**Hand-over after the visit: arm-support suit for overhead work**

The customer is a specialist maker of work aids that sells through dealers. Their users fit and repair overhead lines and ceiling services, and tire from holding their arms up. They want a passive assist suit: an unpowered exoskeleton, worn on the body, that bears the weight of both upper arms. They expect to sell 300 a year.

What it has to do:
- Lift each upper arm with 44 N when the arm is level. A dealer must be able to set this down to 30 N for a light wearer, with hand tools.
- Never press on the upper arm with more than 75 N, at any height.
- Follow each arm by itself, from within 10° of hanging to 145°.
- Leave a lowered arm at rest. Nothing may spring up while the suit is put on, taken off or carried.
- Survive a 150 N push at the arm support against either end of its travel.

Who wears it, and where:
- Waist to shoulder 420 to 540 mm, waist girth 750 to 1,000 mm, upper arm 280 to 360 mm round.
- The wearer leans up to 15° any way over the hips while working.
- A fall-arrest harness is worn too, so shoulders and chest must stay free.
- Under 2.2 kg.
- Outdoors, in rain and dust. Whatever touches the arms must come off for washing.
- No places that trap fingers. It must open with one hand.

Dealers do the fitting and simple repairs, so wearing parts should be replaceable without special equipment.

The maker has a sewing room, a small machine shop and an assembly bench. Around it are the usual suppliers: foundries, moulders, sheet-metal and tube shops, printing bureaus, platers, spring makers, and dealers in webbing and standard parts.

# The design

**What the arm feels**

A support about 200 mm from the shoulder hinge needs 44 N × 0.2 m = 8.8 Nm with the arm level. The other end of the range is harder. The harness keeps me off the shoulders and chest, which rules out a backpack frame, so the load goes down to a waist belt. A single column up the spine would stand where the harness has its rear attachment, and would need an outrigger to each arm. I use two struts, one behind each hip, each with its own hinge and arm link.

The wearer leans, so the struts stand on free joints. Such a strut can only push along the line from its foot to the cuff. That line passes close to the hinge when the arm is high: at 145°, with the shortest settings, the lever is 64 mm. A constant 8.8 Nm would then press with 138 N, nearly twice the limit. The torque has to fade overhead.

**A spring that fits in the strut**

A cable on a drum of 22 mm radius gives constant torque, so it fails on that count. It also draws 61 mm over the 158° between my stops. A crank and push link fade by themselves and need only 42.5 mm.

The spring stands in the upper tube, which is 24 × 1.5 mm with a 21 mm bore. A coil spring with a suitably flat force, in 2.6 mm wire, would need some 43 coils and see 8 × 438 × 17.9 / (π × 2.6³) = 1,140 MPa at every lowering. That is too much for daily use. A bought 6/15 gas spring of 350 N and 50 mm stroke does the job, with about 4 mm unused at each end. At level it gives 401 N on a lever of 22.5 mm, or 9.0 Nm. Springs of 200 and 275 N in the same size give 5.2 and 7.1 Nm.

The gas spring has no room to swing, so it pushes an acetal piston, and a bowed 7075 link carries the force to a 22 mm crank in the arm root. The fade is still too weak: 5.1 Nm at 145° makes 80 N, and on the upper stop at 165° it would be about 130 N. I add a coil spring of 18 N/mm on the piston, which meets the head plug at about 120° and takes up 208 N by the upper stop. The torque there falls to 1.2 Nm, at most 55 N on the arm.

Dead centre lies 3.6° above the lower stop at 7°. A lowered arm parks there with 0.7 Nm downward. For putting on and carrying, an index plunger, once let go, drops into the root by itself. Against 150 N its 6 mm pin carries 32 Nm / 17.5 mm = 1.8 kN, or 65 MPa in shear.

**Hinge and stops**

With the arm raised, the push link lies where a through-pin would run, about 1 mm from the hinge's axis, so such a pin can't be used. Two stub pins, one in each cheek, run in flanged bushes in the root. The hinge stands 14 mm outward of the strut's axis, which lets the arm link fold down beside the tube.

Both stops are metal and lie inside the root's 7 mm slit, out of a finger's reach. The slit's end meets the top of a tooth on the stop block, and the push link's eye meets its underside. A 150 N push at 215 mm is 32 Nm, or 1.8 kN at 18 mm. Some 6 × 6.4 mm of the tooth bears it, at under 50 MPa. A polyurethane bumper standing 0.8 mm proud touches first. The root's hub is round and stays 1 mm from the block, so no gap closes there.

**Foot, length and cuff**

A 20 mm ball between acetal seats gives tilt, lean and swivel in one joint, with 28° of swing. Ball, neck and tube plug are turned in one piece of 7075. The 10 mm neck yields at about 47 Nm, while 50 N on the head of a fallen strut at full length makes 28 Nm. The bracket is screwed to an aluminium plate inside the belt, which spreads the tipping load over 50 mm of height.

The tubes telescope through eight holes at 20 mm pitch, locked by a domed button. A sleeve stops them 1 mm past the last hole, with 40 mm still between the guides. At the short end a post on the tube plug meets the spring's cap, 1 mm past the first hole. The cuff slides through three holes, 175 to 215 mm from the hinge, and turns freely on a hub. Its pad peels off hook tape.

**Making 300 a year**

Most pieces come to 600 a year, so I avoid moulds and casting dies. Cheeks, root, block and link are milled from plate or bar, with related stop faces and bores cut in one set-up. Round pieces are turned, and tubes are sawn and drilled in jigs. Sheet is laser-cut and rolled. Pads are die-cut and sewn. Highly loaded aluminium pieces are 7075; strut tubes, cheeks and brackets are 6061, and the arm link is 6063 box tube. Gas springs, index plungers, lined bushes, buckle, adjusters and screws are bought. There are no cables or hoses.

**Assembly and a change of spring**

The belt is sewn first, with its backing plates inside. On the bench, the gas spring on its anchor plug goes into the upper tube. The stop sleeve is pushed onto that tube's lower end, and the lower tube slides down over its upper end. The piston and link follow, and the cheeks close round the root and block. With the arm root held up, the last five turns of the bottom cap load the spring. The ball stud closes the strut, and arm and cuff follow. The struts are then pinned into their brackets. The short back strap and the stow strap are sewn through the cheeks, and the long back strap is hooked.

To change the lift, the dealer holds the arm up, takes out two foot screws and unscrews the cap with a 10 mm key. To or from a 375 or 400 N spring, the arm link is changed too: its two screws come out, and its limit pin is driven out with a punch. In the inner hole of a three-hole link the 400 N spring would press with 77 N.

**Check against the brief**

- **44 N at level:** met before friction at 20 °C, but not shown beyond that. The 350 N spring gives 51, 46 and 42 N in the three cuff holes, less about 2 N for the weight of cuff and arm link. Alone it would do in the inner hole, barely do in the middle one, and miss by about 4 N in the outermost; a stronger spring would press harder on everyone else, so the last two holes have their own: 375 N, for 46 × 375 / 350 − 2 = 47 N, and 400 N, for 42 × 400 / 350 − 2 = 46 N, each with an arm link drilled for that hole alone. That leaves 3 and 2 N for friction, the gas spring's tolerance and cold weather, to be measured. At 0 °C the gas alone loses 48 × 20 / 293 = 3 N, so the last hole misses and the middle one has nothing left for friction; for both, a stronger spring or a longer crank has to be worked out within the 75 N. Dealers get each spring and its link as a set, and neither set presses with more than 66 N. The three-hole link, which the model shows, stays with the other springs.
- **Down to 30 N:** the range is met, but 30 N itself isn't yet. The 200 N spring gives 24 to 30 N before that weight and 22 to 28 N after it, and the 275 N one 31 to 38 N. The three holes need (30 + 2) × 350 / 51, 46 and 42 = 220, 243 and 267 N, so such springs must be added. With the 200 N spring the lift ends just short of the upper stop.
- **75 N at most:** to be tested. At rest the worst is 67 N, near 120° in the inner hole. Friction while the arm is lowered, the gas spring's own tolerance and heat, which adds 67 × 20 / 293 = 5 N at 40 °C, could use up the last 8 N, so this needs a force gauge. If it shows too much, the rebound spring must meet the head plug sooner. Setting the arm link clear of the strut, for the fingers' sake, shortens the lever overhead, so the fade must first be matched to it.
- **10° to 145°:** met, 7° to 165°, each arm by itself.
- **Rest and carrying:** missed if a lock is forgotten, and met while both are in; dead centre alone gives way to 3 or 4 N at the cuff. The wearer must draw both locks back before work, and let them go again after it. A forgotten lock lets an arm fly up, so only a cuff closed round an arm may hold each one out; the linkage has to be worked out. The model that follows lacks this linkage, and the boots, the clear arm links and the three-bar slides that this list calls for, and can't be released without them. An empty arm let go is slowed by the gas spring's damping; its landing is to be tested.
- **150 N at either end:** met by calculation, save for the cuff strap's loop, which misses it before friction. Against the upper stop the arm pushes through the strap, with 150 / 2 = 75 N at each end and more where the strap slants: 75 / cos 53° = 125 N at the loop, whose hook tape lets go at about 85 N before friction. Its 17 mm of tape must grow to more than 25 mm, and the loop is then to be pull-tested for the 150 N. The worst hinge bush sees about 1.4 kN of its 5 kN, and the arm link 65 MPa in bending at its innermost hole. The slotted slider is the most stressed: 10 Nm of twist puts about 125 MPa of shear into its two strips, where 7075 yields at roughly 270. With the bending on top, it works at about half its strength.
- **Waist to shoulder:** met, 420 to 560 mm.
- **Waist:** met. As drawn the belt closes at about 890 mm round its webbing; the two adjusters can take in at least 200 mm and let out at least 400 mm, and the padding inside takes up at most 70 mm.
- **Upper arm:** the strap should close on 250 to 400 mm; to be tried on people. It must be snug, since overhead the force runs mostly along the arm.
- **15° of lean:** met. A strut that stands 8° forward overhead has 20° left.
- **Harness:** shoulders and chest are free, but a strap joins the heads across the back. Sewn fast, it could hinder the rear attachment in a fall, so it is looped webbing like the cuff straps, and its right end closes on itself with hook tape and can pull out of the cheek's slot. At an estimated 0.1 N/mm² the tape's 17 × 25 mm let go at 43 N, which is about 85 N on the strap before friction; a fall pulls with thousands. To be tried with harnesses.
- **Under 2.2 kg:** to be weighed on the first suit. The estimate is 1.85 kg, but adding up the groups gives nearer 2.0 kg, and the boots, lock linkages and slides called for here must fit into the last 0.2 kg.
- **Rain and dust:** the struts drain at the foot and most metals are protected, but the spring pins are only oiled, and the foot screws, bracket screws and lock pins only blackened. All these would rust, so they must become stainless ones, with their lower strength checked; to be tested.
- **Washing:** met. The cuff pads peel off. The cuff straps touch the arm too, and sewn round their shells they would come off only with the whole cuff, so the loop of each closes with hook tape and pulls out of its slot. It is to be pull-tested.
- **One-hand opening:** met, with a side-release buckle; each cuff strap peels open with the opposite hand.
- **Fingers:** missed on the outer side of each strut. The head's outer edge stays open for the push link, and the folding arm link comes close to the strut. A flexible boot must cover head and root, and the arm link must fold 25 mm clear of the strut; the boot's folds, and the fade that suits such a link, have to be worked out. Met below the head: cheeks that came down to the lower tube's mouth would close on a finger as the strut is shortened, so they stop 25 mm above it, which costs a 400 mm setting.
- **Dealer repair:** met for gas springs, cuff pads, cuff straps and cuffs, and for the long back strap, which unhooks. The lined bushes need a press, so they come ready fitted in exchange arms and drives. Missed for the other straps, which are sewn on and need a sewing machine. They must end in three-bar slides, whose places and laps have to be worked out.

design.py (build123d, millimetres) builds the pieces and their assembly, and ends with product, the parts list, where each made piece names the folder of its shop programs. Its other words: bodies: what moves as one, the first standing still; joins: how the copies of a body hold; joints: a tree, each at 0 in the pose drawn; stops: copies that meet at the end of a range; loops: pins that close a linkage; followers: pushed along until they touch; springs: their two ends; order: each copy with the way it comes from, and how far; show: about six seconds of the product at work; stands: false if it is held, hung or bolted down; mounted: what a wall, door or bench holds; slings: cloth or cord fast to two bodies; in_place: wound, tied or threaded where it sits; carries: the load of its use; yearly: how many are made in a year; spec: the ratings, loads, sizes and flows of such a product; drives: what moves each axis; tools: tool points with their payload. Part 1 of 3:

FILE: design.py
"""Passive upper-arm assist suit: two gas-sprung struts on a padded waist belt. Left and right are the wearer's."""

import functools
import math
from itertools import accumulate

from build123d import *


UP, DOWN = (Align.CENTER, Align.CENTER, Align.MIN), (Align.CENTER, Align.CENTER, Align.MAX)
RIGHT, LEFT = -1, 1
SIDES = (RIGHT, LEFT)
LEAD = 0.5  # lead-in chamfer
EDGE = 0.3  # broken edge

# ---------------------------------------------------------------- pose, by side
BALL_Z = 302  # ball joints above the floor
TILT = {RIGHT: 5, LEFT: 1}  # strut forward
LEAN = {RIGHT: 3.5, LEFT: -9}  # strut toward +x
SWIVEL = {RIGHT: -6, LEFT: -10}
CUFF_TILT = {RIGHT: 10, LEFT: 20}
STRUT = 420  # ball to shoulder pivot, first hole
REACH = 215  # shoulder pivot to cuff pivot, last hole

# ---------------------------------------------------------------- screws, pins and bushes
# The screws are set with medium threadlocker. What a change of spring opens is not: the foot screws have
# a nylon patch, and the spring's own load holds its cap and rod
M4, M5, M6 = 4, 5, 6
PITCH = {M4: 0.7, M5: 0.8, M6: 1}
CLEAR = {M4: 4.5, M5: 5.5}
CORE = {M4: 3.3, M6: 5}
BUTTON_HEAD = {M4: (7.6, 2.2, 2.5), M5: (9.5, 2.75, 3)}  # ISO 7380: across, high, key
BUSH_BORE, BUSH_OD = 6, 8  # wrapped bush 6 x 8 x 6, sold oversize for an H7 seat and an f7 pin
PIN_D, PIN_L, PIN_HOLE, KNURL_D, KNURL_L = 5.98, 17, 5.96, 6.05, 4  # crank and wrist pins
PIVOT_BUSH = dict(inside=8, outside=10, length=5.5, flange=15)  # flanged bush, 5 kN at rest, sold oversize for an H7 seat
HUB_BUSH = dict(inside=10, outside=12, length=9, flange=18)  # likewise
BUSH_FLANGE_T, JOURNAL_PLAY, PIVOT_END_PLAY = 1, 0.02, 0.2  # journals f7; end play at each flange
STANDOFF_D, STANDOFF_L, CUFF_STUD_L = 7.1, 6, 30  # self-clinching M5 standoff and stud
WASHER_D, WASHER_BORE, WASHER_T = 15, 5.3, 1  # ISO 7093 M5
SEAT_PLAY = 0.04  # off the spigots that sit in bored seats
OVERTRAVEL = 1  # from a setting's end hole to its stop

# ---------------------------------------------------------------- foot
# A strut that falls or is knocked over lands with its neck on the acetal seats, and 2 degrees later on the cup's rim.
# The neck yields at 47 Nm; 50 N on the head is 21 Nm, or 28 Nm at full length.
BALL_NECK, STUD_SEAT = 10, 26  # the underside of the plug's flange above the ball's centre
BALL_D, BALL_PLAY, BALL_SWING, BALL_BLEND, NECK_BLEND = 20, 0.1, 28, 1.5, 3
SOCKET_D, SOCKET_TOP, SOCKET_BOTTOM, SOCKET_SPLIT, SOCKET_LIP, SOCKET_DRAIN = 23, 9, -17, 0.2, 2, 10  # the two seats
SOCKET_PIN_D, SOCKET_PIN_L, SOCKET_PIN_Z = 4, 28, -12.5  # ISO 8752, under the ball
BALL_OFF, BALL_UP = 36, -3  # ball's centre behind the belt's cover and above its middle
CUP_D, CUP_TOP, CUP_FLOOR = 29, 10.5, -18.5
BRACKET_RIB, BRACKET_RIB_W, BRACKET_RIB_R = 4, 5, 1  # stands out behind the cup
BRACKET_W, BRACKET_T, BRACKET_BOTTOM, BRACKET_CORNER, BRACKET_SCREW_X = 56, 4, -8, 7, 20
BRACKET_WEB, BRACKET_WEB_X, BRACKET_BLEND, CUP_LEDGE = 2.5, 10, 3.5, 2.5
# The bracket's bosses pass through the cloth, and are screwed down on the backing plate with 2.5 Nm
BRACKET_BOSS_D, BRACKET_BOSS_L, STANDOFF_HOLE, BELT_HOLE = 14, 3, 7.3, 14.5
BACKING_H, BACKING_R, BACKING_T, BACKING_WING = 50, 6, 2, [(7, 175, 0), 8]  # as high as the stiffener, with a wing round the back

# ---------------------------------------------------------------- telescope
LOWER_D, LOWER_WALL, LOWER_L = 28, 1.2, 237
UPPER_D, UPPER_WALL = 24, 1.5
UPPER_TOP, UPPER_BOTTOM = -78, -356  # from the shoulder pivot
TUBE_SEAT = 25.8  # bored in both ends of the lower tube
FOOT_PLUG_L, FLANGE_T, FOOT_SCREW_Z, FOOT_TAP, DRAIN_D, DRAIN_X = 11, 2, 9, 6, 3, 10  # the ball stud's plug in the tube
FOOT_POST_D = 14  # on the plug; it meets the spring cap while the cheeks are still 25 mm above the tube's mouth, clear of a finger
GUIDE_L, GUIDE_PLAY, FINGERS, FINGER_L, FINGER_GAP = 20, 0.25, 6, 9, 3
BARB_D, BARB_L, GROOVE_D, GROOVE_W, GROOVE_PLAY = 26.4, 2.4, 26.5, 3, 0.1
# The pull-out stop is curled to 23.2 inside: it starts on the 23.0 lead-in of the bare upper tube, and grips it
SLEEVE_T, SLEEVE_ARC, SLEEVE_FREE_ARC, SLEEVE_GRIP = 0.6, 320, 330, 0.02
LENGTH_HOLES, HOLE_PITCH, LENGTH_HOLE_D, LENGTH_HOLE_SINK = 8, 20, 6.3, 0.4
LENGTH_PIN_Z = -322
LENGTH_PIN = dict(nose=(6, 6.3), body=(8, 12), pocket=(4.5, 10), neck=(6.4, 8), travel=5.6)  # diameters and lengths
LENGTH_SPRING = dict(wire=0.5, outer=4.2, active_coils=12, free_length=20)
PIN_DOME, PIN_EDGE, PIN_BORE_PLAY = 2, 0.1, 0.1  # the hole's edge cams the dome in from where a fingertip leaves it
RETAINER_D, RETAINER_L, RETAINER_Y = 2, 10, 4.3  # ISO 8752, beside the length pin's neck

# ---------------------------------------------------------------- shoulder drive
# The gas spring pushes the piston up, and the push link turns the crank in the arm root: 9.0 Nm, or 46 N at the cuff's middle hole,
# with the arm level; 0.7 Nm the other way on the lower stop. Above 120 degrees the rebound spring takes up more and more of the push,
# so that the torque fades as link and strut come into line: 4.7 Nm at 135 degrees, 2.0 at 155 and 1.2 on the upper stop (51, 43 and 49 N on the cuff).
# The lift is matched to the wearer by the gas spring, whose force rises 27% over its stroke: 200, 275 and 350 N in the same size give 5.2, 7.1 and 9.0 Nm.
# 375 and 400 N go with arm links drilled for the middle or the last cuff hole alone.
PIVOT_X = 14  # outward of the strut's axis
HIGHEST, LOWEST = 165, 7  # elevation at the two stops
CRANK, CRANK_LAG = 22, 15  # dead centre lies at 10 degrees of elevation, so the lowered link parks
LINK_L, LINK_BOW, LINK_W, LINK_T, LINK_EYE, LINK_BLEND = 159, 8, 7, 6, 14, 6
SLIT, NOTCH_L = 7, 26
PLUG_D = 20.7  # piston and plugs in the upper tube
PISTON_END, PISTON_SKIRT, FORK_W, FORK_PAST, GAS_SOCKET, GAS_SOCKET_L = 9, 31, 6.4, 7.5, 6.2, 9
REBOUND_SPRING = dict(wire=2.6, outer=20.5, active_coils=4.5, free_length=31.5)  # shot-peened, ends closed and ground; 18 N/mm, 208 N on the upper stop
REBOUND_SEAT, REBOUND_GRIP = 5, 0.1  # the piston's shoulder above the wrist pin, and its spigot's oversize in the end coil
GAS_L, GAS_STROKE, GAS_ROD, GAS_TUBE, GAS_BODY, GAS_STUD, GAS_FORCE = 135, 50, 6, 15, 80, 8, 350  # gas spring 6/15, M6 ends
GAS_SPEED, GAS_END_SPEED, GAS_END_ZONE = 0.2, 0.05, 12  # m/s at which it runs out unloaded, and in the oil of its last 12 mm
ANCHOR_Z, ANCHOR_BOTTOM, ANCHOR_TAP = -300, -329, 10  # the spring stands 4 mm in at the upper stop, and 46 at the lower
CAP_THREAD, CAP_PITCH, CAP_THREAD_L, CAP_CORE, CAP_RELIEF, CAP_RUN_OUT = 22, 1, 22, 20.5, 2, 1.5  # M22 x 1
CAP_FLANGE_D, CAP_FLANGE_T, CAP_KEY, CAP_PILOT, CAP_DRAW = 25.3, 3, 10, 10.2, 5  # its last five turns load the spring
HEAD_PLUG_L, HEAD_PLUG_FLANGE, HEAD_PLUG_WEB = 35, 23.6, 1.5

# ---------------------------------------------------------------- head: x outward, y up the strut, z across
CHEEK_OUT, CHEEK_T, CHEEK_CHAMFER = 16, 3.5, 0.8
CHEEK_TOP, CHEEK_CORNER, CHEEK_SLANT = 14, 12, 26
WAIST_X, WAIST_Y, WAIST_R = 13, -44, 15
TONGUE_Y, TONGUE_R, TIP_Y, TIP_R = -80, 60, -127, 6
SADDLE_Z, SADDLE_Y = 8, -74
FLUTE_PITCH, FLUTE_COUNT, FLUTE_R, FLUTE_DEPTH = 6, 11, 2, 0.25
STRAP_BAR, STRAP_SLOT_W, STRAP_SLOT_L, STRAP_SLOT_AT = 4, 3.5, 42, 24.5  # closed slots; the last from the waist, along the edge
STRAP_EDGE, STRAP_ROOM = 0.5, 6.5
TUBE_SCREWS_Y = (-90, -106)
BOSS_D, STUB_D, STUB_DEPTH = 16, 10, 3
POST_D, POST_DEPTH, POST_TAP = 8, 2, 12
STOP_POST, CORNER_POST = (-16, -7), (-22, 5)
# Both stops are metal and lie in the root's slit, out of a finger's reach: the slit's end face meets the top of the stop block's tooth,
# and the push link's eye its underside. Below the block the head is open right through, so the folding root closes on nothing
BLOCK_GAP, BLOCK_PLAY, BLOCK_R, BLOCK_BOTTOM = 1, 0.2, 3.5, -13
TOOTH, TOOTH_TIP, TOOTH_T = (160, 250), 12, 6.4  # its faces as angles about the pivot
BUMPER_D, BUMPER_PROUD, BUMPER_RADIUS, BUMPER_GRIP, BUMPER_MOUTH = 6, 0.8, 18, 0.1, 5  # in the tooth's top, ahead of the metal
# The parking lock on each rear cheek, 29 mm from its outer edge: let go at any elevation, its pin rides on the root's round hub
# and drops in on the lower stop; drawn back and turned, it stays out
LOCK_AT, LOCK_BOSS_D, LOCK_HOLE_D = (-2, -7), 14, 6.4
LOCK_THREAD, LOCK_PITCH, LOCK_THREAD_L, LOCK_PIN_D, LOCK_TRAVEL = 10, 1, 7, 6, 5  # mini index plunger M10 x 1
LOCK_HEX, LOCK_HEX_L, LOCK_KNOB_D, LOCK_KNOB_L = 12, 4, 19, 11

# ---------------------------------------------------------------- arm: y along the link from the pivot
ROOT_T, ROOT_TOP, ROOT_CHAMFER = 17, 45, 2.5
ROOT_HUB, ROOT_FLANK = 24, 160  # the round hub, and the angle at which the bell's inner flank leaves it
ROOT_INNER, ROOT_OUTER, ROOT_BLEND = ((-29, 28), (-23, ROOT_TOP)), ((17, 31), (10, ROOT_TOP)), 3.5
ROOT_BELLY, ROOT_HIP, ROOT_SHOULDER, ROOT_CORNER = 22, 12, 7, 3  # radii of the bell
SLIT_FLOOR = ((-12, -22), (2, 48))
ARM_X, ARM_W, ARM_T, ARM_WALL, ARM_R = -9, 20, 12, 1.5, 1
ARM_FROM, ARM_TO, ARM_SCREWS_Y, TENON_TO, TENON_PLAY = 48, 159, (55, 68), 75, 0.3
SLIDER_L, SLIDER_HEAD, SLIDER_BLEND, SLIDER_SLOT = 98, 24, 6, 8
CUFF_PIN_Y, CUFF_HOLES, CUFF_HOLE_D = 128, 3, 6.2  # the last hole
CUFF_DISH_D, CUFF_DISH_ANGLE = 9, 120  # countersunk for a fingertip
CUFF_PIN = dict(nose=(6, 3.2), body=(7, 11.5), pocket=(4.5, 9.5), travel=3.6)
CUFF_SPRING = dict(wire=0.5, outer=4.2, active_coils=12, free_length=17)
LIMIT_PIN_D, LIMIT_PIN_Y = 3, 152  # ISO 8752
HUB_PLAY, HUB_D, HUB_L, HUB_END_PLAY = 0.04, 20, 9, 0.2

# ---------------------------------------------------------------- soft goods
# A path is flat runs (mm) and bends (angle, inside radius, skew of the bend line).
WEBBING, CUFF_WEBBING, WEBBING_T = 38, 25, 1.2
COVER_T, STIFFENER_T, BELT_FOAM_T, CUFF_FOAM_T, MESH_T = 0.5, 1.5, 6, 4, 3
TAPE_T, TAPE_LIP, TAPE_R, LIE = 0.5, 4, 3, 0.05  # LIE: between layers that are sewn together
BELT_H, BELT_CORNER, SEAM_LANE = 62, 26, 5
BACK_ARC, BACK_R, FOOT_FLAT, HIP_ARC, HIP_R, WING = 29, 185, 56, 58, 36, 30
WEBBING_ARC, WEBBING_RUN = 51, 16  # where the webbing leaves the hip, and its run to the adjuster
CRADLE = [14, (90, 50, 0), 4, (55, 50, 0), 16]  # the cover's outside, from the rear rim; lined, it is about 45 in radius
CRADLE_HALVES, CRADLE_CORNER, CRADLE_RIM = [35, 42, 52, 52, 42, 31], 16, 6  # the rim above the pivot
SHELL_T, SHELL_RIM, SHELL_ARC, SHELL_TIP, SHELL_HALVES, SHELL_CORNER = 3, 17, 36, 7, [19, 24, 24, 24, 17, 16], 6
HOOK_T, HOOK_LEAD, HOOK_FROM, PAD_TAPE_W = 0.5, 1, 10, 30  # the outer tape begins 10 degrees round, clear of the hub
CUFF_STRAP_SLOPE, CUFF_STRAP_APEX, CUFF_STRAP_R = 53, 69, 5
CUFF_STRAP_RIM, CUFF_STRAP_DIP, CUFF_STRAP_WRAP = 31, 24, 75  # closes under the cradle, on arms of 250 to 400 mm
CUFF_TAIL_ARC, TAIL_HOOK_T, TAIL_HOOK_ARC = 60, 2.5, 30  # the strap has loops on both faces: what a small arm leaves over is folded back and hooked on itself
KEEPER_W, KEEPER_T, KEEPER_L, KEEPER_R = 12, 1, 54, 2
TAB_W, TAB_L = 15, 26
BAR_D, BAR_PITCH, ADJUSTER_LIP, ADJUSTER_RAIL, ADJUSTER_T = 4, 11, (9, 17), 3.5, 7  # ladder lock, 38 mm
BUCKLE_STRAP = 38  # width of the strap
BUCKLE_W = 43.5  # width
BUCKLE_H = 8.5  # thickness
BUCKLE_L = 63  # length, closed
BUCKLE_SOCKET = 41  # length of the socket
BUCKLE_SLOT = 4  # length of a strap slot
BUCKLE_BAR = 4  # width of a strap bar
BUCKLE_WALL = 1.5  # wall over the prongs
BUCKLE_RING = 7.5  # length of the socket's closed mouth
BUCKLE_LOOP_R, CHEEK_LOOP_R = 3.1, 2.7
LAP, HIP_LAP_ARC = 28, 30  # a sewn loop's lap takes three bar tacks
WAIST_RUN = {  # from the hip adjuster to the buckle, hanging slack
    RIGHT: [20, (67, 5, -2), 31, (107, 8, 55), 47, (-13, 9, -36), 50, (14, 49, 21), 47],
    LEFT: [22, (173, 6, -3), 7, (-41, 4, -17), 23, (-119, 6, -54), 66],
}
WAIST_TAIL = {
    RIGHT: [8, (23, 4, 2), 14, (-105, 4, -31), 7, (-59, 7, -18), 29, (34, 4, -60), 141],
    LEFT: [4, (-128, 11, 3), 24, (93, 4, -32), 30, (-149, 11, 21), 144, (21, 107, 6), 124],
}
BACK_SHORT = [26, (-173, 11, 22), 42, (65, 3, -10), 18]
BACK_LONG = [26, (130, 4, -5), 17, (-156, 11, -38), 40, (101, 3, 0), 80]
BACK_TAIL = 175  # lies along the long strap, under a keeper; let out, the heads stand 510 apart
STOW = [45, (-41, 7, 0), 21, (65, 3, 41), 56]
STOW_ROLL_FROM, STOW_TIP_R, STOW_LOOSE = 8, WEBBING_T, 0.6  # its tail is rolled flat behind it, up to so far from the bar
BUCKLE_SWING, BACK_SWING, ADJUSTER_SWING, STOW_SWING = -31, -85, -37, -70

# ---------------------------------------------------------------- worked out
UPPER_BORE, LOWER_BORE = UPPER_D - 2 * UPPER_WALL, LOWER_D - 2 * LOWER_WALL
LOWER_FROM = STUD_SEAT + FLANGE_T
GUIDE_TOP = LOWER_FROM + LOWER_L + FLANGE_T
FIRST_HOLE = STRUT + LENGTH_PIN_Z - LOWER_FROM
CHEEK_IN = CHEEK_OUT - CHEEK_T
BOSS_Z = ROOT_T / 2 + BUSH_FLANGE_T + PIVOT_END_PLAY
TENON_W, TENON_T = ARM_W - 2 * ARM_WALL - TENON_PLAY, ARM_T - 2 * ARM_WALL - TENON_PLAY
HUB_FACE = TENON_T / 2 + BUSH_FLANGE_T
HUB_BACK = -TENON_T / 2 - HUB_END_PLAY
BACKING_FACE = -BALL_OFF - COVER_T - STIFFENER_T
BRACKET_BACK = BACKING_FACE + BRACKET_BOSS_L  # the webbing between is squeezed to 1 mm, but no cloth is in the clamp
BRACKET_FACE, BRACKET_SCREW_Z = BRACKET_BACK + BRACKET_T, -BALL_UP
GROOVE_TOP = LOWER_L - GUIDE_L + BARB_L + GROOVE_PLAY
TUBE_THREAD_L = CAP_RELIEF + CAP_THREAD_L + CAP_RUN_OUT
CAP_NOSE = ANCHOR_BOTTOM - UPPER_BOTTOM - CAP_RELIEF - CAP_THREAD_L
LENGTH_PIN_SEAT = math.sqrt(UPPER_BORE**2 - LENGTH_PIN["body"][0] ** 2) / 2  # the body's rim bears on the bore
RETAINER_X = LENGTH_PIN_SEAT - (LENGTH_PIN["body"][1] + LENGTH_PIN["travel"]) / 2
SHORTEST, LONGEST = -OVERTRAVEL, (LENGTH_HOLES - 1) * HOLE_PITCH + OVERTRAVEL
FOOT_POST_L = STRUT + SHORTEST + UPPER_BOTTOM - CAP_FLANGE_T - LOWER_FROM - FOOT_PLUG_L
SLEEVE_L = GUIDE_TOP - FLANGE_T - GUIDE_L - STRUT - UPPER_BOTTOM - LONGEST
CUFF_PIN_SEAT = ARM_W / 2 - ARM_WALL
CUFF_SPAN = (CUFF_HOLES - 1) * HOLE_PITCH
CUFF_DISH_DEPTH = (CUFF_DISH_D - CUFF_HOLE_D) / 2 / math.tan(math.radians(CUFF_DISH_ANGLE / 2))


def polar(r, degrees):
    return Vector(r * math.cos(math.radians(degrees)), r * math.sin(math.radians(degrees)))


CRANK_AT = polar(CRANK, 90 - CRANK_LAG)
CRANK_UP = Vector(PIVOT_X, 0) + polar(CRANK, HIGHEST - CRANK_LAG - 90)
LINK_ANGLE = math.degrees(math.asin(CRANK_UP.X / LINK_L))
WRIST_Y = CRANK_UP.Y - math.sqrt(LINK_L**2 - CRANK_UP.X**2)
GAS_TOP = WRIST_Y - PISTON_SKIRT
REBOUND_L = UPPER_TOP - HEAD_PLUG_L - WRIST_Y - REBOUND_SEAT
REBOUND_SPIGOT = REBOUND_SPRING["outer"] - 2 * REBOUND_SPRING["wire"] + REBOUND_GRIP
PISTON_STROKE = WRIST_Y + math.sqrt((LINK_L + CRANK) ** 2 - PIVOT_X**2)


def room(pin):
    """The fitted length of the spring behind a lock pin."""
    return pin["pocket"][1] + pin["travel"]


def pin_floor(pin, seat):
    """The floor of a lock pin's bore, counted toward its nose from the middle of what houses it."""
    return seat - pin["body"][1] - pin["travel"]


# ================================================================ shapes that several pieces share
def shaft(*steps, z=0.0, lead=LEAD):
    """Cylinders (diameter, length) stacked up from z, both ends chamfered."""
    with BuildPart() as part:
        for d, length in steps:
            with Locations((0, 0, z)):
                Cylinder(d / 2, length, align=UP)
            z += length
        rims = part.edges().filter_by(GeomType.CIRCLE).sort_by(Axis.Z)
        chamfer([rims[0], rims[-1]], lead)
    return part.part


def bore(d, z0, z1, lead=EDGE, mouths=(0, 1)):
    """What a hole from z0 up to z1 takes away, with a lead-in at its open ends."""
    r, low, high = d / 2, lead * (0 in mouths), lead * (1 in mouths)
    corners = [(0, z0), (r + low, z0), (r, z0 + low), (r, z1 - high), (r + high, z1), (0, z1)]
    with BuildPart() as part:
        with BuildSketch(Plane.XZ):
            Polygon(*dict.fromkeys(corners), align=None)
        revolve(axis=Axis.Z)
    return part.part


def tube(d, inside, length, lead=EDGE):
    with BuildPart() as part:
        add(shaft((d, length), lead=lead))
        add(bore(inside, 0, length, lead), mode=Mode.SUBTRACT)
    return part.part


def near(vertices, *points):
    return [vertices.sort_by_distance(Vector(p))[0] for p in points]


def bent(bend, t, part=1.0):
    """How a bend, or a part of it, carries the middle of a sheet along."""
    angle, radius, skew = bend
    middle = radius + t / 2
    rise = math.copysign(middle, angle)
    drift = math.radians(abs(angle)) * middle * math.tan(math.radians(skew)) * part
    return Rot(0, 0, -skew) * Pos(0, drift, rise) * Rot(0, -angle * part, 0) * Pos(0, 0, -rise) * Rot(0, 0, skew)


def marks(path, t):
    """Where each run and bend begins on the flat blank, and the blank's length."""
    long = lambda s: math.radians(abs(s[0])) * (s[1] + t / 2) / math.cos(math.radians(s[2])) if isinstance(s, tuple) else s
    return [0, *accumulate(map(long, path))]


def along(path, t, u=math.inf):
    """The place u along a path (x onward, z the sheet's upper side); its end if u is left out."""
    at, stops = Location(), marks(path, t)
    for step, u0, u1 in zip(path, stops, stops[1:]):
        part = min(max((u - u0) / (u1 - u0), 0), 1)
        at = at * (bent(step, t, part) if isinstance(step, tuple) else Pos(step * part, 0, 0))
    return at


def chain(*paths):
    """Paths end to end; runs that meet become one."""
    steps = []
    for step in (s for path in paths for s in path):
        if steps and not isinstance(step, tuple) and not isinstance(steps[-1], tuple):
            steps[-1] += step
        else:
            steps.append(step)
    return steps


def layer(path, depth, t):
    """The path of a sheet that lies depth inside another path."""
    return [(s[0], s[1] - depth - t, s[2]) if isinstance(s, tuple) else s for s in path]


def loop(radius, way, over=35, ease=2, gap=LIE):
    """Webbing turned round a bar, until it lies on itself again."""
    wide, tight, lean = radius + WEBBING_T / 2, ease + WEBBING_T / 2, math.radians(over)
    run = (wide * (1 + math.cos(lean)) - tight * (1 - math.cos(lean)) - WEBBING_T - gap) / math.sin(lean)
    return [(way * (180 + over), radius, 0), run, (-way * over, ease, 0)]


def sewn(path, radius, way, lap=LAP, gap=LIE):
    """The loop at the end of a path, and its lap, which follows the path back and ends on a flat run."""
    steps, left, slant, lag = loop(radius, way, gap=gap), lap, 0, 0
    for step in chain([along(steps, WEBBING_T).position.X], path[::-1]):
        if isinstance(step, tuple):
            angle, inside, skew = step
            tighter = math.copysign(WEBBING_T + gap, angle * way)
            steps.append((-angle, inside - tighter, -skew))
            lag = math.radians(abs(angle)) * tighter * math.tan(math.radians(skew)) * math.sin(math.radians(skew))  # what the lap falls behind in a slanted bend
            slant = math.ceil(WEBBING / 2 * abs(math.tan(math.radians(skew))))
        else:
            steps.append(min(step + lag, max(left, slant + 1)))
            if step >= left:
                break
        left -= marks(steps[-1:], WEBBING_T)[-1]
    return steps


def beside(path, depth):
    """The path of webbing that lies depth above another, with its bends about the same lines."""
    steps, lag = [], 0
    for step in path:
        if isinstance(step, tuple):
            angle, inside, skew = step
            tighter = depth * math.copysign(1, angle)
            steps.append((angle, inside - tighter, skew))
            lag = math.radians(abs(angle)) * tighter * math.tan(math.radians(skew)) * math.sin(math.radians(skew))
        else:
            steps.append(step + lag)
    return steps


def back_along(path):
    """The same path as it is met after a half turn at its end."""
    return [(-s[0], s[1], -s[2]) if isinstance(s, tuple) else s for s in path[::-1]]


def bar_of(radius, way):
    """From the webbing where a loop begins to the middle of its bar."""
    return Pos(0, 0, way * (radius + WEBBING_T / 2))


def band(path, t, halves, corner=0):
    """A sheet curved along a path; halves is half its width, in all or at each of the path's marks."""
    halves = halves if isinstance(halves, list) else [halves] * (len(path) + 1)
    slant = lambda i: math.tan(math.radians(path[i][2])) if 0 <= i < len(path) else 0
    with BuildPart() as part:
        at = Location()
        for i, (step, h0, h1) in enumerate(zip(path, halves, halves[1:])):
            if not isinstance(step, tuple):
                with BuildSketch(Plane(at).offset(-t / 2)) as flat:
                    Polygon((-h0 * slant(i - 1), -h0), (step - h1 * slant(i + 1), -h1), (step + h1 * slant(i + 1), h1), (h0 * slant(i - 1), h0), align=None)
                    if corner and i in (0, len(path) - 1):
                        fillet(flat.vertices().group_by(Axis.X)[-1 if i else 0], corner)
                extrude(amount=t)
                at = at * Pos(step, 0, 0)
                continue
            cut = lambda f, h: Face(Wire.make_polygon([(at * bent(step, t, f) * Pos(v * slant(i), v, z)).position for v, z in ((-h, -t / 2), (h, -t / 2), (h, t / 2), (-h, t / 2))]))
            if step[2] == 0 and h0 == h1:
                centre = Plane(at * Pos(0, 0, math.copysign(step[1] + t / 2, step[0])))
                revolve(cut(0, h0), Axis(centre.origin, centre.y_dir * -math.copysign(1, step[0])), abs(step[0]))
            else:
                count = 4 + int(abs(step[0]) / 15)
                loft([cut(k / count, h0 + (h1 - h0) * k / count) for k in range(count + 1)])
            at = at * bent(step, t)
    return part.part


def blank(path, t, halves, corner=0):
    """The flat outline of a band."""
    stops = marks(path, t)
    edge = list(zip(stops, halves)) if isinstance(halves, list) else [(0, halves), (stops[-1], halves)]
    with BuildSketch() as flat:
        Polygon(*[(u, -h) for u, h in edge], *edge[::-1], align=None)
        if corner:
            ends = flat.vertices().group_by(Axis.X)
            fillet(ends[0] + ends[-1], corner)
    return flat.sketch.face()


def binding(path, t, halves, corner):
    """Tape folded over the edge of a pad, all round."""
    rim, h = blank(path, t, halves, corner).outer_wire(), t / 2 + LIE
    with BuildSketch() as fold:
        with Locations((-TAPE_LIP, 0)):
            RectangleRounded(2 * (TAPE_LIP + TAPE_R + TAPE_T), 2 * (h + TAPE_T), TAPE_R + TAPE_T)
            RectangleRounded(2 * (TAPE_LIP + TAPE_R), 2 * h, TAPE_R, mode=Mode.SUBTRACT)
        split(bisect_by=Plane.YZ.offset(-TAPE_LIP))
    stretch = 10
    count = stretch * math.ceil(rim.length / 5 / stretch)
    spots = [rim @ (k / count) for k in range(count)]
    turn = math.copysign(90, sum(a.cross(b).Z for a, b in zip(spots, spots[1:] + spots[:1])))
    folds = []
    for k, spot in enumerate(spots):
        way = spots[(k + 1) % count] - spots[k - 1]
        outward = math.degrees(math.atan2(way.Y, way.X)) - turn
        folds.append(along(path, t, spot.X) * Pos(0, spot.Y, 0) * Rot(0, 0, outward) * Rot(90, 0, 0) * fold.face().outer_wire())
    folds.append(folds[0])
    return Solid(Shell([face for k in range(0, count, stretch) for face in Shell.make_loft(folds[k : k + stretch + 1]).faces()])).fix()


# ================================================================ foot and telescope: z up the strut
BRACKET_SCREWS = [Pos(side * BRACKET_SCREW_X, BRACKET_FACE, BRACKET_SCREW_Z) * Rot(-90, 0, 0) for side in SIDES]
SOCKET_PIN_AT = Pos(0, 0, SOCKET_PIN_Z) * Rot(0, 90, 0)


def bracket_plan():
    """The cup, its two webs and the plate, from above; the plate is as thick as its bosses."""
    cup, flanks = CUP_D / 2, (BRACKET_WEB_X - BRACKET_WEB / 2, BRACKET_WEB_X + BRACKET_WEB / 2)
    roots = [(side * x, y) for side in SIDES for x in flanks for y in (BRACKET_FACE, -math.sqrt(cup**2 - x**2))]
    with BuildSketch() as sketch:
        add(cup_plan())
        with Locations((0, BRACKET_FACE)):
            Rectangle(BRACKET_W, BRACKET_FACE - BACKING_FACE, align=(Align.CENTER, Align.MAX))
            with GridLocations(2 * BRACKET_WEB_X, 0, 2, 1):
                Rectangle(BRACKET_WEB, -BRACKET_FACE, align=(Align.CENTER, Align.MIN))
        fillet(near(sketch.vertices(), *roots), BRACKET_BLEND)
    return sketch.sketch


def cup_plan():
    with BuildSketch() as sketch:
        Circle(CUP_D / 2)
        RectangleRounded(BRACKET_RIB_W, CUP_D / 2 + BRACKET_RIB, BRACKET_RIB_R, align=(Align.CENTER, Align.MIN))
        fillet(near(sketch.vertices(), *[(side * BRACKET_RIB_W / 2, CUP_D / 2) for side in SIDES]), BRACKET_BLEND)
    return sketch.sketch


def bracket_plate():
    """The plate's outline, as the belt sees it."""
    with BuildSketch(Plane.XZ.offset(-BRACKET_FACE)) as sketch:
        with Locations((0, (CUP_TOP + BRACKET_BOTTOM) / 2)):
            RectangleRounded(BRACKET_W, CUP_TOP - BRACKET_BOTTOM, BRACKET_CORNER)
    return sketch.sketch


def make_foot_bracket():
    """A cup on two webs, about the ball's centre; the belt lies at -y. The seats stand on the ledge, and rain runs out inside it."""
    with BuildPart() as part:
        with BuildSketch(Plane.XY.offset(CUP_TOP)):
            add(bracket_plan())
            split(bisect_by=Plane.XZ.offset(-BRACKET_FACE), keep=Keep.BOTTOM)
        extrude(amount=CUP_TOP - BRACKET_BOTTOM, dir=(0, 0, -1))
        with BuildSketch(Plane.XY.offset(CUP_FLOOR)):
            add(cup_plan())
        extrude(amount=BRACKET_BOTTOM - CUP_FLOOR)
        extrude(bracket_plate(), BRACKET_T)
        with Locations(*BRACKET_SCREWS):
            Cylinder(BRACKET_BOSS_D / 2, BRACKET_T + BRACKET_BOSS_L, align=DOWN)
            add(bracket_hole(), mode=Mode.SUBTRACT)
        add(bore(SOCKET_D, SOCKET_BOTTOM, CUP_TOP, LEAD, mouths=(1,)), mode=Mode.SUBTRACT)
        Cylinder(SOCKET_D / 2 - CUP_LEDGE, -CUP_FLOOR, align=DOWN, mode=Mode.SUBTRACT)
        with Locations(SOCKET_PIN_AT):
            Cylinder(SOCKET_PIN_D / 2, CUP_D, mode=Mode.SUBTRACT)
    return part.part


STANDOFF_DEPTH = STANDOFF_L - BACKING_T + LEAD


def bracket_hole():
    """The standoff ends short of the step, so the screw clamps the boss and never bottoms."""
    heel = -BRACKET_T - BRACKET_BOSS_L
    with BuildPart() as part:
        add(bore(STANDOFF_HOLE, heel, heel + STANDOFF_DEPTH, mouths=(0,)))
        Cylinder(CLEAR[M5] / 2, BRACKET_T, align=DOWN)
    return part.part


BACKING = [FOOT_FLAT, *BACKING_WING]
STANDOFFS_X = [FOOT_FLAT / 2 + side * BRACKET_SCREW_X for side in SIDES]


def make_backing_plate():
    """It takes the bracket's tipping moment over the stiffener's whole height; turned over, it fits the other hip."""
    with BuildPart() as part:
        add(band(BACKING, BACKING_T, BACKING_H / 2, BACKING_R))
        with Locations(*[(x, 0) for x in STANDOFFS_X]):
            Cylinder(STANDOFF_D / 2, BACKING_T, mode=Mode.SUBTRACT)
    return part.part


def seat_section():
    """Radius along x, height along y: the cone that stops the neck, the ball's bed, and the drain."""
    swing, outside = math.radians(BALL_SWING), (SOCKET_D - SEAT_PLAY) / 2
    cone = lambda z: (BALL_NECK / 2 / math.cos(swing) + z * math.tan(swing), z)
    with BuildSketch() as sketch:
        Polygon((SOCKET_DRAIN / 2, SOCKET_BOTTOM), (outside, SOCKET_BOTTOM), (outside, SOCKET_TOP), cone(SOCKET_TOP), cone(0), (SOCKET_DRAIN / 2, 0), align=None)
        chamfer(near(sketch.vertices(), (outside, SOCKET_BOTTOM)), LEAD)
        Circle(BALL_D / 2, mode=Mode.SUBTRACT)
        fillet(near(sketch.vertices(), cone(BALL_D / 4)), SOCKET_LIP)
    return sketch.sketch


def make_ball_seat():
    """One of two halves: laid round the ball they go into the cup with it, and the pin through both keeps them there."""
    with BuildPart() as part:
        with BuildSketch(Plane.XZ):
            add(seat_section())
        revolve(axis=Axis.Z)
        split(bisect_by=Plane.YZ.offset(SOCKET_SPLIT / 2))
        with Locations(SOCKET_PIN_AT):
            Cylinder(SOCKET_PIN_D / 2, CUP_D, mode=Mode.SUBTRACT)
    return part.part


def ball_section():
    """Radius along x, height along y: the ball and its neck, blended into the plug's flange."""
    neck, foot = BALL_NECK / 2, BALL_NECK / 2 + NECK_BLEND + LEAD
    with BuildSketch() as sketch:
        Circle((BALL_D - BALL_PLAY) / 2)
        split(bisect_by=Plane.YZ)
        Polygon((0, 0), (neck, 0), (neck, STUD_SEAT), (foot, STUD_SEAT), (foot, STUD_SEAT + FLANGE_T), (0, STUD_SEAT + FLANGE_T), align=None)
        fillet(near(sketch.vertices(), (neck, STUD_SEAT)), NECK_BLEND)
        fillet(near(sketch.vertices(), (neck, BALL_D / 2)), BALL_BLEND)
    return sketch.sketch


def make_ball_stud():
    """Ball, neck and the lower tube's plug in one piece, so that no thread carries a knock. The ball's centre is the origin."""
    with BuildPart() as part:
        with BuildSketch(Plane.XZ):
            add(ball_section())
        revolve(axis=Axis.Z)
        add(shaft((LOWER_D, FLANGE_T), (TUBE_SEAT - SEAT_PLAY, FOOT_PLUG_L), z=STUD_SEAT))
        add(shaft((FOOT_POST_D, FOOT_POST_L + 1), z=LOWER_FROM + FOOT_PLUG_L - 1))  # stops the upper tube
        with Locations(*[Pos(0, 0, STUD_SEAT + FOOT_SCREW_Z) * Rot(90 * side, 0, 0) * Pos(0, 0, TUBE_SEAT / 2) for side in SIDES]):
            Cylinder(M4 / 2, FOOT_TAP, align=DOWN, mode=Mode.SUBTRACT)
            Cylinder(CORE[M4] / 2, FOOT_TAP + 2 * PITCH[M4], align=DOWN, mode=Mode.SUBTRACT)
        with Locations((DRAIN_X, 0, STUD_SEAT)):  # lets rain out of the strut
            Cylinder(DRAIN_D / 2, FLANGE_T + FOOT_PLUG_L, align=UP, mode=Mode.SUBTRACT)
    return part.part


def make_lower_tube():
    with BuildPart() as part:
        add(tube(LOWER_D, LOWER_BORE, LOWER_L))
        add(bore(TUBE_SEAT, 0, FOOT_PLUG_L + 1, mouths=(0,)), mode=Mode.SUBTRACT)
        add(bore(TUBE_SEAT, LOWER_L - GUIDE_L, LOWER_L, mouths=(1,)), mode=Mode.SUBTRACT)
        with Locations((0, 0, GROOVE_TOP)):
            Cylinder(GROOVE_D / 2, GROOVE_W, align=DOWN, mode=Mode.SUBTRACT)
        with Locations(*[Pos(0, 0, FIRST_HOLE + k * HOLE_PITCH) * Rot(0, -90, 0) for k in range(LENGTH_HOLES)]):
            add(bore(LENGTH_HOLE_D, 0, LOWER_D / 2, LENGTH_HOLE_SINK, mouths=(1,)), mode=Mode.SUBTRACT)
        with Locations(Pos(0, 0, FOOT_SCREW_Z - FLANGE_T) * Rot(90, 0, 0)):
            Cylinder(CLEAR[M4] / 2, 2 * LOWER_D, mode=Mode.SUBTRACT)
    return part.part


def make_guide_bush():
    """Its barbed fingers snap into the lower tube's groove, and the upper tube then keeps them there."""
    size = TUBE_SEAT - SEAT_PLAY
    with BuildPart() as part:
        add(shaft((size, GUIDE_L), (LOWER_D, FLANGE_T), lead=EDGE))
        with BuildSketch(Plane.XZ):
            Polygon((0, 0), (size / 2 - EDGE, 0), (BARB_D / 2, BARB_L / 2), (BARB_D / 2, BARB_L), (0, BARB_L), align=None)
        revolve(axis=Axis.Z)
        add(bore(UPPER_D + GUIDE_PLAY, 0, GUIDE_L + FLANGE_T, mouths=(1,)), mode=Mode.SUBTRACT)
        with PolarLocations(UPPER_D / 2, FINGERS):
            Box(LOWER_D - UPPER_D, FINGER_GAP, FINGER_L, align=UP, mode=Mode.SUBTRACT)
    return part.part


def make_stop_sleeve():
    """It stands on the cap's flange, and meets the guide bush just past the last hole; the length pin passes through its gap."""
    with BuildPart() as part:
        with BuildSketch(Plane.XZ):
            with Locations((UPPER_D / 2 - SLEEVE_GRIP, 0)):
                Rectangle(SLEEVE_T, SLEEVE_L, align=(Align.MIN, Align.MIN))
        revolve(axis=Axis.Z, revolution_arc=SLEEVE_ARC)
    return part.part


def make_upper_tube():
    with BuildPart() as part:
        add(shaft((UPPER_D, UPPER_TOP - UPPER_BOTTOM)))  # its lead-ins start the stop sleeve below and the guide bush above
        add(bore(UPPER_BORE, 0, UPPER_TOP - UPPER_BOTTOM), mode=Mode.SUBTRACT)
        Cylinder(CAP_THREAD / 2, TUBE_THREAD_L, align=UP, mode=Mode.SUBTRACT)
        with Locations(*[Pos(0, 0, y - UPPER_BOTTOM) * Rot(90, 0, 0) for y in TUBE_SCREWS_Y]):
            Cylinder(CLEAR[M4] / 2, 2 * UPPER_D, mode=Mode.SUBTRACT)
        with BuildSketch(Plane.YZ):  # the length pin rides up this slot while the cap is screwed home
            with Locations((0, LENGTH_PIN_Z - UPPER_BOTTOM - CAP_DRAW / 2)):
                SlotCenterToCenter(CAP_DRAW, LENGTH_HOLE_D, rotation=90)
        extrude(amount=-UPPER_D, mode=Mode.SUBTRACT)
        with BuildSketch(Plane.YZ):  # the push link swings out through this notch
            with Locations((0, UPPER_TOP - UPPER_BOTTOM)):
                SlotOverall(2 * NOTCH_L, SLIT, rotation=90)
        extrude(amount=UPPER_D, mode=Mode.SUBTRACT)
    return part.part


def make_anchor_plug():
    """The gas spring's rod is screwed into its top; the length pin lies across it, kept in by a spring pin."""
    length, floor = ANCHOR_Z - ANCHOR_BOTTOM, pin_floor(LENGTH_PIN, LENGTH_PIN_SEAT)
    with BuildPart() as part:
        add(shaft((PLUG_D, length)))
        add(bore(M6, length - ANCHOR_TAP, length, mouths=(1,)), mode=Mode.SUBTRACT)
        with Locations((0, 0, length)):
            Cylinder(CORE[M6] / 2, ANCHOR_TAP + 3 * PITCH[M6], align=DOWN, mode=Mode.SUBTRACT)
        with Locations(Pos(0, 0, LENGTH_PIN_Z - ANCHOR_BOTTOM) * Rot(0, -90, 0)):
            add(bore(LENGTH_PIN["body"][0] + PIN_BORE_PLAY, floor, PLUG_D / 2, LEAD, mouths=(1,)), mode=Mode.SUBTRACT)
        with Locations((-RETAINER_X, RETAINER_Y)):
            Cylinder(RETAINER_D / 2, RETAINER_L + 1, align=UP, mode=Mode.SUBTRACT)
    return part.part


def make_spring_cap():
    """Loads the gas spring, and lets it off again for a change; its flange guides the tubes. The tube's end is z = 0."""
    with BuildPart() as part:
        add(shaft((CAP_FLANGE_D, CAP_FLANGE_T), (CAP_CORE, CAP_RELIEF + CAP_THREAD_L + CAP_NOSE), z=-CAP_FLANGE_T))
        add(shaft((CAP_THREAD, CAP_THREAD_L), z=CAP_RELIEF, lead=(CAP_THREAD - CAP_CORE) / 2))
        add(bore(CAP_PILOT, -CAP_FLANGE_T, ANCHOR_BOTTOM - UPPER_BOTTOM, LEAD), mode=Mode.SUBTRACT)
        with BuildSketch():
            RegularPolygon(CAP_KEY / 2, 6, major_radius=False)
        extrude(amount=2 * CAP_THREAD_L, both=True, mode=Mode.SUBTRACT)
    return part.part


def dome(pin):
    """The radius of a lock pin's tip."""
    return (pin["nose"][0] ** 2 / 4 + PIN_DOME**2) / 2 / PIN_DOME


def lock_pin(pin):
    """A long hollow plunger with its spring inside. The body's shoulder is z = 0, the nose points up."""
    (nose, nose_l), (body, body_l) = pin["nose"], pin["body"]
    with BuildPart() as part:
        add(shaft(pin["body"], z=-body_l, lead=PIN_EDGE))
        with BuildSketch(Plane.XZ):
            with BuildLine():
                Polyline((0, nose_l), (0, 0), (nose / 2, 0), (nose / 2, nose_l - PIN_DOME))
                RadiusArc((nose / 2, nose_l - PIN_DOME), (0, nose_l), -dome(pin))
            make_face()
        revolve(axis=Axis.Z)
        add(bore(pin["pocket"][0], -body_l, pin["pocket"][1] - body_l, mouths=(0,)), mode=Mode.SUBTRACT)
        if "neck" in pin:
            with BuildSketch(Plane.XZ):
                with Locations((pin["neck"][0] / 2, -body_l / 2)):
                    Rectangle(body, pin["neck"][1], align=(Align.MIN, Align.CENTER))
            revolve(axis=Axis.Z, mode=Mode.SUBTRACT)
    return part.part


def coil(spring, length):
    with BuildPart() as part:
        Cylinder(spring["outer"] / 2, length, align=UP)
        Cylinder(spring["outer"] / 2 - spring["wire"], length, align=UP, mode=Mode.SUBTRACT)
    return part.part


def make_length_pin():
    return lock_pin(LENGTH_PIN)


def make_length_spring():
    return coil(LENGTH_SPRING, room(LENGTH_PIN))


def make_rebound_spring():
    """It grips the piston's spigot and rides with it, round the push link; over the last 11.5 mm of the stroke it presses on the head plug."""
    return coil(REBOUND_SPRING, REBOUND_L)


def make_piston():
    """Forked for the push link above; the gas spring's stud stands in the socket below. The wrist pin is at z = 0."""
    flank = [(FORK_W / 2 + LEAD, PISTON_END), (FORK_W / 2, PISTON_END - LEAD), (FORK_W / 2, -FORK_PAST)]
    with BuildPart() as part:
        add(shaft((PLUG_D, PISTON_SKIRT + REBOUND_SEAT), (REBOUND_SPIGOT, PISTON_END - REBOUND_SEAT), z=-PISTON_SKIRT))
        add(bore(GAS_SOCKET, -PISTON_SKIRT, GAS_SOCKET_L - PISTON_SKIRT, 2 * LEAD, mouths=(0,)), mode=Mode.SUBTRACT)
        with BuildSketch(Plane.YZ):
            Polygon(*flank, *[(-y, z) for y, z in flank[::-1]], align=None)
        extrude(amount=PLUG_D, both=True, mode=Mode.SUBTRACT)
        with Locations(Rot(90, 0, 0)):
            Cylinder(PIN_HOLE / 2, UPPER_D, mode=Mode.SUBTRACT)
    return part.part


def make_link_pin():
    """Hardened and ground; the knurl at its upper end keeps it in the piston or the arm root."""
    return shaft((PIN_D, PIN_L - KNURL_L), (KNURL_D, KNURL_L), z=-PIN_L / 2, lead=EDGE)


def make_head_plug():
    """The nut of the four tube screws, slit for the push link. The tube's end is z = 0."""
    with BuildPart() as part:
        add(shaft((PLUG_D, HEAD_PLUG_L), (HEAD_PLUG_FLANGE, FLANGE_T), z=-HEAD_PLUG_L))
        with Locations((HEAD_PLUG_WEB - PLUG_D / 2, 0, 0)):
            Box(UPPER_D, SLIT, 3 * HEAD_PLUG_L, align=(Align.MIN, Align.CENTER, Align.CENTER), mode=Mode.SUBTRACT)
        with Locations(*[Pos(0, 0, y - UPPER_TOP) * Rot(90, 0, 0) for y in TUBE_SCREWS_Y]):
            Cylinder(M4 / 2, UPPER_D, mode=Mode.SUBTRACT)
    return part.part


def make_gas_spring_tube():
    """Hangs from the face round its stud."""
    with BuildPart() as part:
        Cylinder(GAS_TUBE / 2, GAS_BODY, align=DOWN)
        fillet(part.edges().filter_by(GeomType.CIRCLE), 0.1 * GAS_TUBE)
        with Locations((0, 0, 0.6 * GAS_TUBE - GAS_BODY)):
            Torus(GAS_TUBE / 2 + 0.6, 1.2, mode=Mode.SUBTRACT)
        with Locations((0, 0, -GAS_BODY)):
            Cylinder(GAS_ROD / 2 + 0.05, GAS_BODY - 6, align=UP, mode=Mode.SUBTRACT)
        add(shaft((M6, GAS_STUD + 1), z=-1))
    return part.part


def make_gas_spring_rod():
    """Its thread lies below z = 0."""
    return shaft((GAS_ROD, GAS_STUD + GAS_L - GAS_STROKE - 12), z=-GAS_STUD)


# ================================================================ head
def strap_bar(side):
    """The middle of the bar beside a cheek's strap slot; x points off the cheek, y along the bar. Side 1 is outward."""
    turn = Pos(side * WAIST_X, WAIST_Y) * Rot(0, 0, -side * CHEEK_SLANT) * Pos(-side * STRAP_BAR / 2, STRAP_SLOT_AT)
    return turn * Rot(0, 0, 90 - 90 * side)


def cheek_outline():
    corner = WAIST_X + (CHEEK_TOP - WAIST_Y) * math.tan(math.radians(CHEEK_SLANT))
    with BuildSketch() as sketch:
        Polygon((-corner, CHEEK_TOP), (-WAIST_X, WAIST_Y), (-WAIST_X, TONGUE_Y), (-TIP_R, TIP_Y), (TIP_R, TIP_Y), (WAIST_X, TONGUE_Y), (WAIST_X, WAIST_Y), (corner, CHEEK_TOP), align=None)
        for x, y, r in ((corner, CHEEK_TOP, CHEEK_CORNER), (WAIST_X, WAIST_Y, WAIST_R), (WAIST_X, TONGUE_Y, TONGUE_R), (TIP_R, TIP_Y, TIP_R)):
            fillet(near(sketch.vertices(), (x, y), (-x, y)), r)
    return sketch.sketch


def strap_slot(side):
    return strap_bar(side) * Pos(-(STRAP_BAR + STRAP_SLOT_W) / 2, 0)


def slot_room():
    """What a strap slot takes away, with both rims eased for the webbing."""
    with BuildPart() as part:
        with BuildSketch(Plane.XY.offset(CHEEK_IN)):
            SlotOverall(STRAP_SLOT_L, STRAP_SLOT_W, rotation=90)
        extrude(amount=CHEEK_T)
        for z, way in ((CHEEK_IN, 1), (CHEEK_OUT, -1)):
            with BuildSketch(Plane.XY.offset(z)):
                SlotOverall(STRAP_SLOT_L + 2 * STRAP_EDGE, STRAP_SLOT_W + 2 * STRAP_EDGE, rotation=90)
            extrude(amount=way * STRAP_EDGE, taper=45)
    return part.part


FACES = (Rot(0, 0, 0), Rot(180, 0, 0))  # toward cheek A and toward cheek B
CHEEK_SCREWS = [(PIVOT_X, 0), STOP_POST, CORNER_POST, *[(0, y) for y in TUBE_SCREWS_Y]]


CHEEKS = {  # hand, edges with a strap slot, and whether it carries the lock
    "Cheek A": (1, (-1,), False),
    "Cheek B": (-1, (-1, 1), False),
    "Rear cheek A": (1, (), True),
    "Rear cheek B": (-1, (), True),
}


@functools.cache
def cheek_blank():
    with BuildPart() as part:
        with BuildSketch(Plane.XY.offset(SADDLE_Z)):
            add(cheek_outline())
        extrude(amount=CHEEK_OUT - SADDLE_Z)
        chamfer(part.faces().sort_by(Axis.Z)[-1].edges(), CHEEK_CHAMFER)
        with Locations((0, SADDLE_Y, CHEEK_IN)):  # relieved inside, down to the saddle
            Box(100, 100, CHEEK_OUT, align=(Align.CENTER, Align.MIN, Align.MAX), mode=Mode.SUBTRACT)
        with Locations(Rot(90, 0, 0)):
            Cylinder(UPPER_D / 2, -3 * TIP_Y, mode=Mode.SUBTRACT)
        with Locations(STOP_POST, CORNER_POST):
            add(bore(POST_D, CHEEK_IN, CHEEK_IN + POST_DEPTH, mouths=(0,)), mode=Mode.SUBTRACT)
        with Locations(*CHEEK_SCREWS):
            Cylinder(CLEAR[M4] / 2, CHEEK_OUT, align=UP, mode=Mode.SUBTRACT)
        with BuildSketch(Plane.XZ):
            with Locations((0, CHEEK_OUT + FLUTE_R - FLUTE_DEPTH)), GridLocations(FLUTE_PITCH, 0, FLUTE_COUNT, 1):
                Circle(FLUTE_R)
        extrude(amount=-1.5 * TIP_Y, both=True, mode=Mode.SUBTRACT)
    return part.part

def boss_outline(locked):
    """Round the pivot; on a rear cheek it runs on round the lock, all within the root's hub."""
    ends = [(Vector(PIVOT_X, 0), BOSS_D / 2), (Vector(LOCK_AT), LOCK_BOSS_D / 2)]
    span = ends[1][0] - ends[0][0]
    ahead, flare = math.degrees(math.atan2(span.Y, span.X)), math.degrees(math.acos((BOSS_D - LOCK_BOSS_D) / 2 / span.length))
    with BuildSketch() as sketch:
        for centre, r in ends[: 1 + locked]:
            with Locations(centre):
                Circle(r)
        if locked:
            Polygon(*[centre + polar(r, ahead + side * flare) for side in SIDES for centre, r in ends[::-side]], align=None)
    return sketch.sketch


def cheek(hand, edges, locked):
    with BuildPart() as part:
        add(cheek_blank())
        for edge in edges:
            with Locations(strap_slot(edge)):
                add(slot_room(), mode=Mode.SUBTRACT)
        with BuildSketch(Plane.XY.offset(BOSS_Z)):
            add(boss_outline(locked))
        extrude(amount=CHEEK_IN - BOSS_Z)
        with Locations((PIVOT_X, 0, BOSS_Z)):
            add(bore(STUB_D, 0, STUB_DEPTH, mouths=(0,)), mode=Mode.SUBTRACT)
        if locked:
            with Locations(LOCK_AT):
                Cylinder(LOCK_THREAD / 2, CHEEK_OUT, align=UP, mode=Mode.SUBTRACT)
        if hand < 0:
            mirror(about=Plane.XY, mode=Mode.REPLACE)
    return part.part


def make_cheek_a():
    return cheek(*CHEEKS["Cheek A"])


def make_cheek_b():
    return cheek(*CHEEKS["Cheek B"])


def make_rear_cheek_a():
    return cheek(*CHEEKS["Rear cheek A"])


def make_rear_cheek_b():
    return cheek(*CHEEKS["Rear cheek B"])


POST_L = 2 * (CHEEK_IN + POST_DEPTH)
JOURNAL_D, JOURNAL_L = PIVOT_BUSH["inside"] - JOURNAL_PLAY, PIVOT_BUSH["length"] + PIVOT_END_PLAY


def make_stub_pin():
    """Its shoulder, z = 0, lies flush with the cheek's boss."""
    with BuildPart() as part:
        add(shaft((JOURNAL_D, JOURNAL_L), (STUB_D - SEAT_PLAY, STUB_DEPTH), z=-JOURNAL_L, lead=EDGE))
        add(bore(M4, -JOURNAL_L, STUB_DEPTH), mode=Mode.SUBTRACT)
    return part.part


def make_post():
    with BuildPart() as part:
        add(shaft((POST_D - SEAT_PLAY, POST_L), z=-POST_L / 2, lead=EDGE))
        Cylinder(CORE[M4] / 2, POST_L, mode=Mode.SUBTRACT)
        with Locations(Rot(0, 0, 0), Rot(180, 0, 0)):
            add(bore(M4, POST_L / 2 - POST_TAP, POST_L / 2, mouths=(1,)), mode=Mode.SUBTRACT)
    return part.part


BLOCK_T = 2 * CHEEK_IN - BLOCK_PLAY
EYE_FOLDED = Vector(PIVOT_X, 0) + polar(CRANK, LOWEST - CRANK_LAG - 90)  # the crank, with the arm on its lower stop
LOCK_HOLE_AT = (Vector(LOCK_AT) - Vector(PIVOT_X, 0)).rotate(Axis.Z, 180 - LOWEST)
BUMPER_AT = Pos(PIVOT_X, 0) * Rot(0, 0, TOOTH[0]) * Pos(BUMPER_RADIUS, BUMPER_D / 2 - BUMPER_PROUD)  # y points into the tooth


def block_outline():
    """The head's inner corner, with the tooth that reaches into the root's slit and lies flush with its hub."""
    pivot, edge, far = Vector(PIVOT_X, 0), strap_bar(-1) * Pos(STRAP_BAR / 2, 0), 100
    notch = (edge * Pos(-STRAP_ROOM, -STRAP_SLOT_L / 2)).position
    knee = pivot + (-math.sqrt(ROOT_HUB**2 - BLOCK_BOTTOM**2), BLOCK_BOTTOM)
    with BuildSketch() as sketch:
        offset(cheek_outline(), -BLOCK_GAP)
        with Locations((0, BLOCK_BOTTOM)):
            Rectangle(far, far, align=(Align.CENTER, Align.MIN), mode=Mode.INTERSECT)
        with Locations(pivot):
            Circle(ROOT_HUB)
            Circle(TOOTH_TIP, mode=Mode.SUBTRACT)
        Polygon(pivot, *[pivot + polar(far, angle) for angle in TOOTH], align=None, mode=Mode.INTERSECT)
        with Locations(edge):  # room for a strap round the cheek's bar
            Rectangle(2 * STRAP_ROOM, STRAP_SLOT_L, mode=Mode.SUBTRACT)
        with Locations(EYE_FOLDED):  # the seat of the push link's eye
            Circle(LINK_EYE / 2, mode=Mode.SUBTRACT)
        fillet(near(sketch.vertices(), notch, knee), BLOCK_R)
        fillet(near(sketch.vertices(), edge.position, pivot + polar(ROOT_HUB, TOOTH[1]), *[pivot + polar(TOOTH_TIP, angle) for angle in TOOTH]), BLOCK_GAP)
    return sketch.sketch


def make_stop_block():
    """It fills the head's corner up to 1 mm from the root's round hub; within the hub only its tooth is left."""
    with BuildPart() as part:
        extrude(block_outline(), BLOCK_T / 2, both=True)
        with Locations(*[Pos(PIVOT_X, 0) * face * Pos(0, 0, TOOTH_T / 2) for face in FACES]):
            Cylinder(ROOT_HUB + BLOCK_GAP, BLOCK_T, align=UP, mode=Mode.SUBTRACT)
        with Locations(STOP_POST, CORNER_POST):
            add(bore(POST_D, -BLOCK_T / 2, BLOCK_T / 2), mode=Mode.SUBTRACT)
        with Locations(BUMPER_AT):
            Cylinder((BUMPER_D - BUMPER_GRIP) / 2, TOOTH_T, mode=Mode.SUBTRACT)
            Box(BUMPER_MOUTH, BUMPER_D, TOOTH_T, align=(Align.CENTER, Align.MAX, Align.CENTER), mode=Mode.SUBTRACT)
    return part.part


def make_bumper():
    """A slice of round cord, which the root's slit keeps in its pocket; the rising arm squeezes it flush."""
    with BuildPart() as part:
        Cylinder(BUMPER_D / 2, TOOTH_T)
    return part.part


def link_outline():
    """Bowed inward, so that it needs only a short notch in the tube. The crank eye is at the origin."""
    with BuildSketch() as sketch:
        with BuildLine(mode=Mode.PRIVATE):
            spine = ThreePointArc((0, 0), (-LINK_BOW, -LINK_L / 2), (0, -LINK_L))
        SlotArc(spine, LINK_W)
        with Locations((0, 0), (0, -LINK_L)):
            Circle(LINK_EYE / 2)
        fillet([v for v in sketch.vertices() if -LINK_L + 1 < v.Y < -1], LINK_BLEND)
    return sketch.sketch


def make_push_link():
    with BuildPart() as part:
        extrude(link_outline(), LINK_T)
        with Locations((0, 0), (0, -LINK_L)):
            add(bore(BUSH_OD, 0, LINK_T, mouths=(1,)), mode=Mode.SUBTRACT)
    return part.part


# ================================================================ arm
SLIT_STOP = TOOTH[0] + 180 - HIGHEST  # the slit's end face, which meets the stop block's tooth


def root_outline():
    """A bell on a hub that is round wherever it passes the stop block or the lock's pin, so that no gap closes there."""
    flank = ROOT_OUTER[0][0]
    inner, outer = polar(ROOT_HUB, ROOT_FLANK), (flank, math.sqrt(ROOT_HUB**2 - flank**2))
    neck = [(ARM_X + side * TENON_W / 2, ROOT_TOP) for side in SIDES]
    with BuildSketch() as sketch:
        Polygon((0, 0), outer, *ROOT_OUTER, neck[1], (neck[1][0], TENON_TO), (neck[0][0], TENON_TO), neck[0], *ROOT_INNER[::-1], inner, align=None)
        Circle(ROOT_HUB)
        for points, r in (([ROOT_INNER[0]], ROOT_BELLY), ([ROOT_OUTER[0]], ROOT_HIP), ([ROOT_OUTER[1]], ROOT_SHOULDER), ([ROOT_INNER[1]], ROOT_CORNER), ([inner, outer, *neck], ROOT_BLEND)):
            fillet(near(sketch.vertices(), *points), r)
        chamfer(sketch.vertices().group_by(Axis.Y)[-1], 1)
    return sketch.sketch
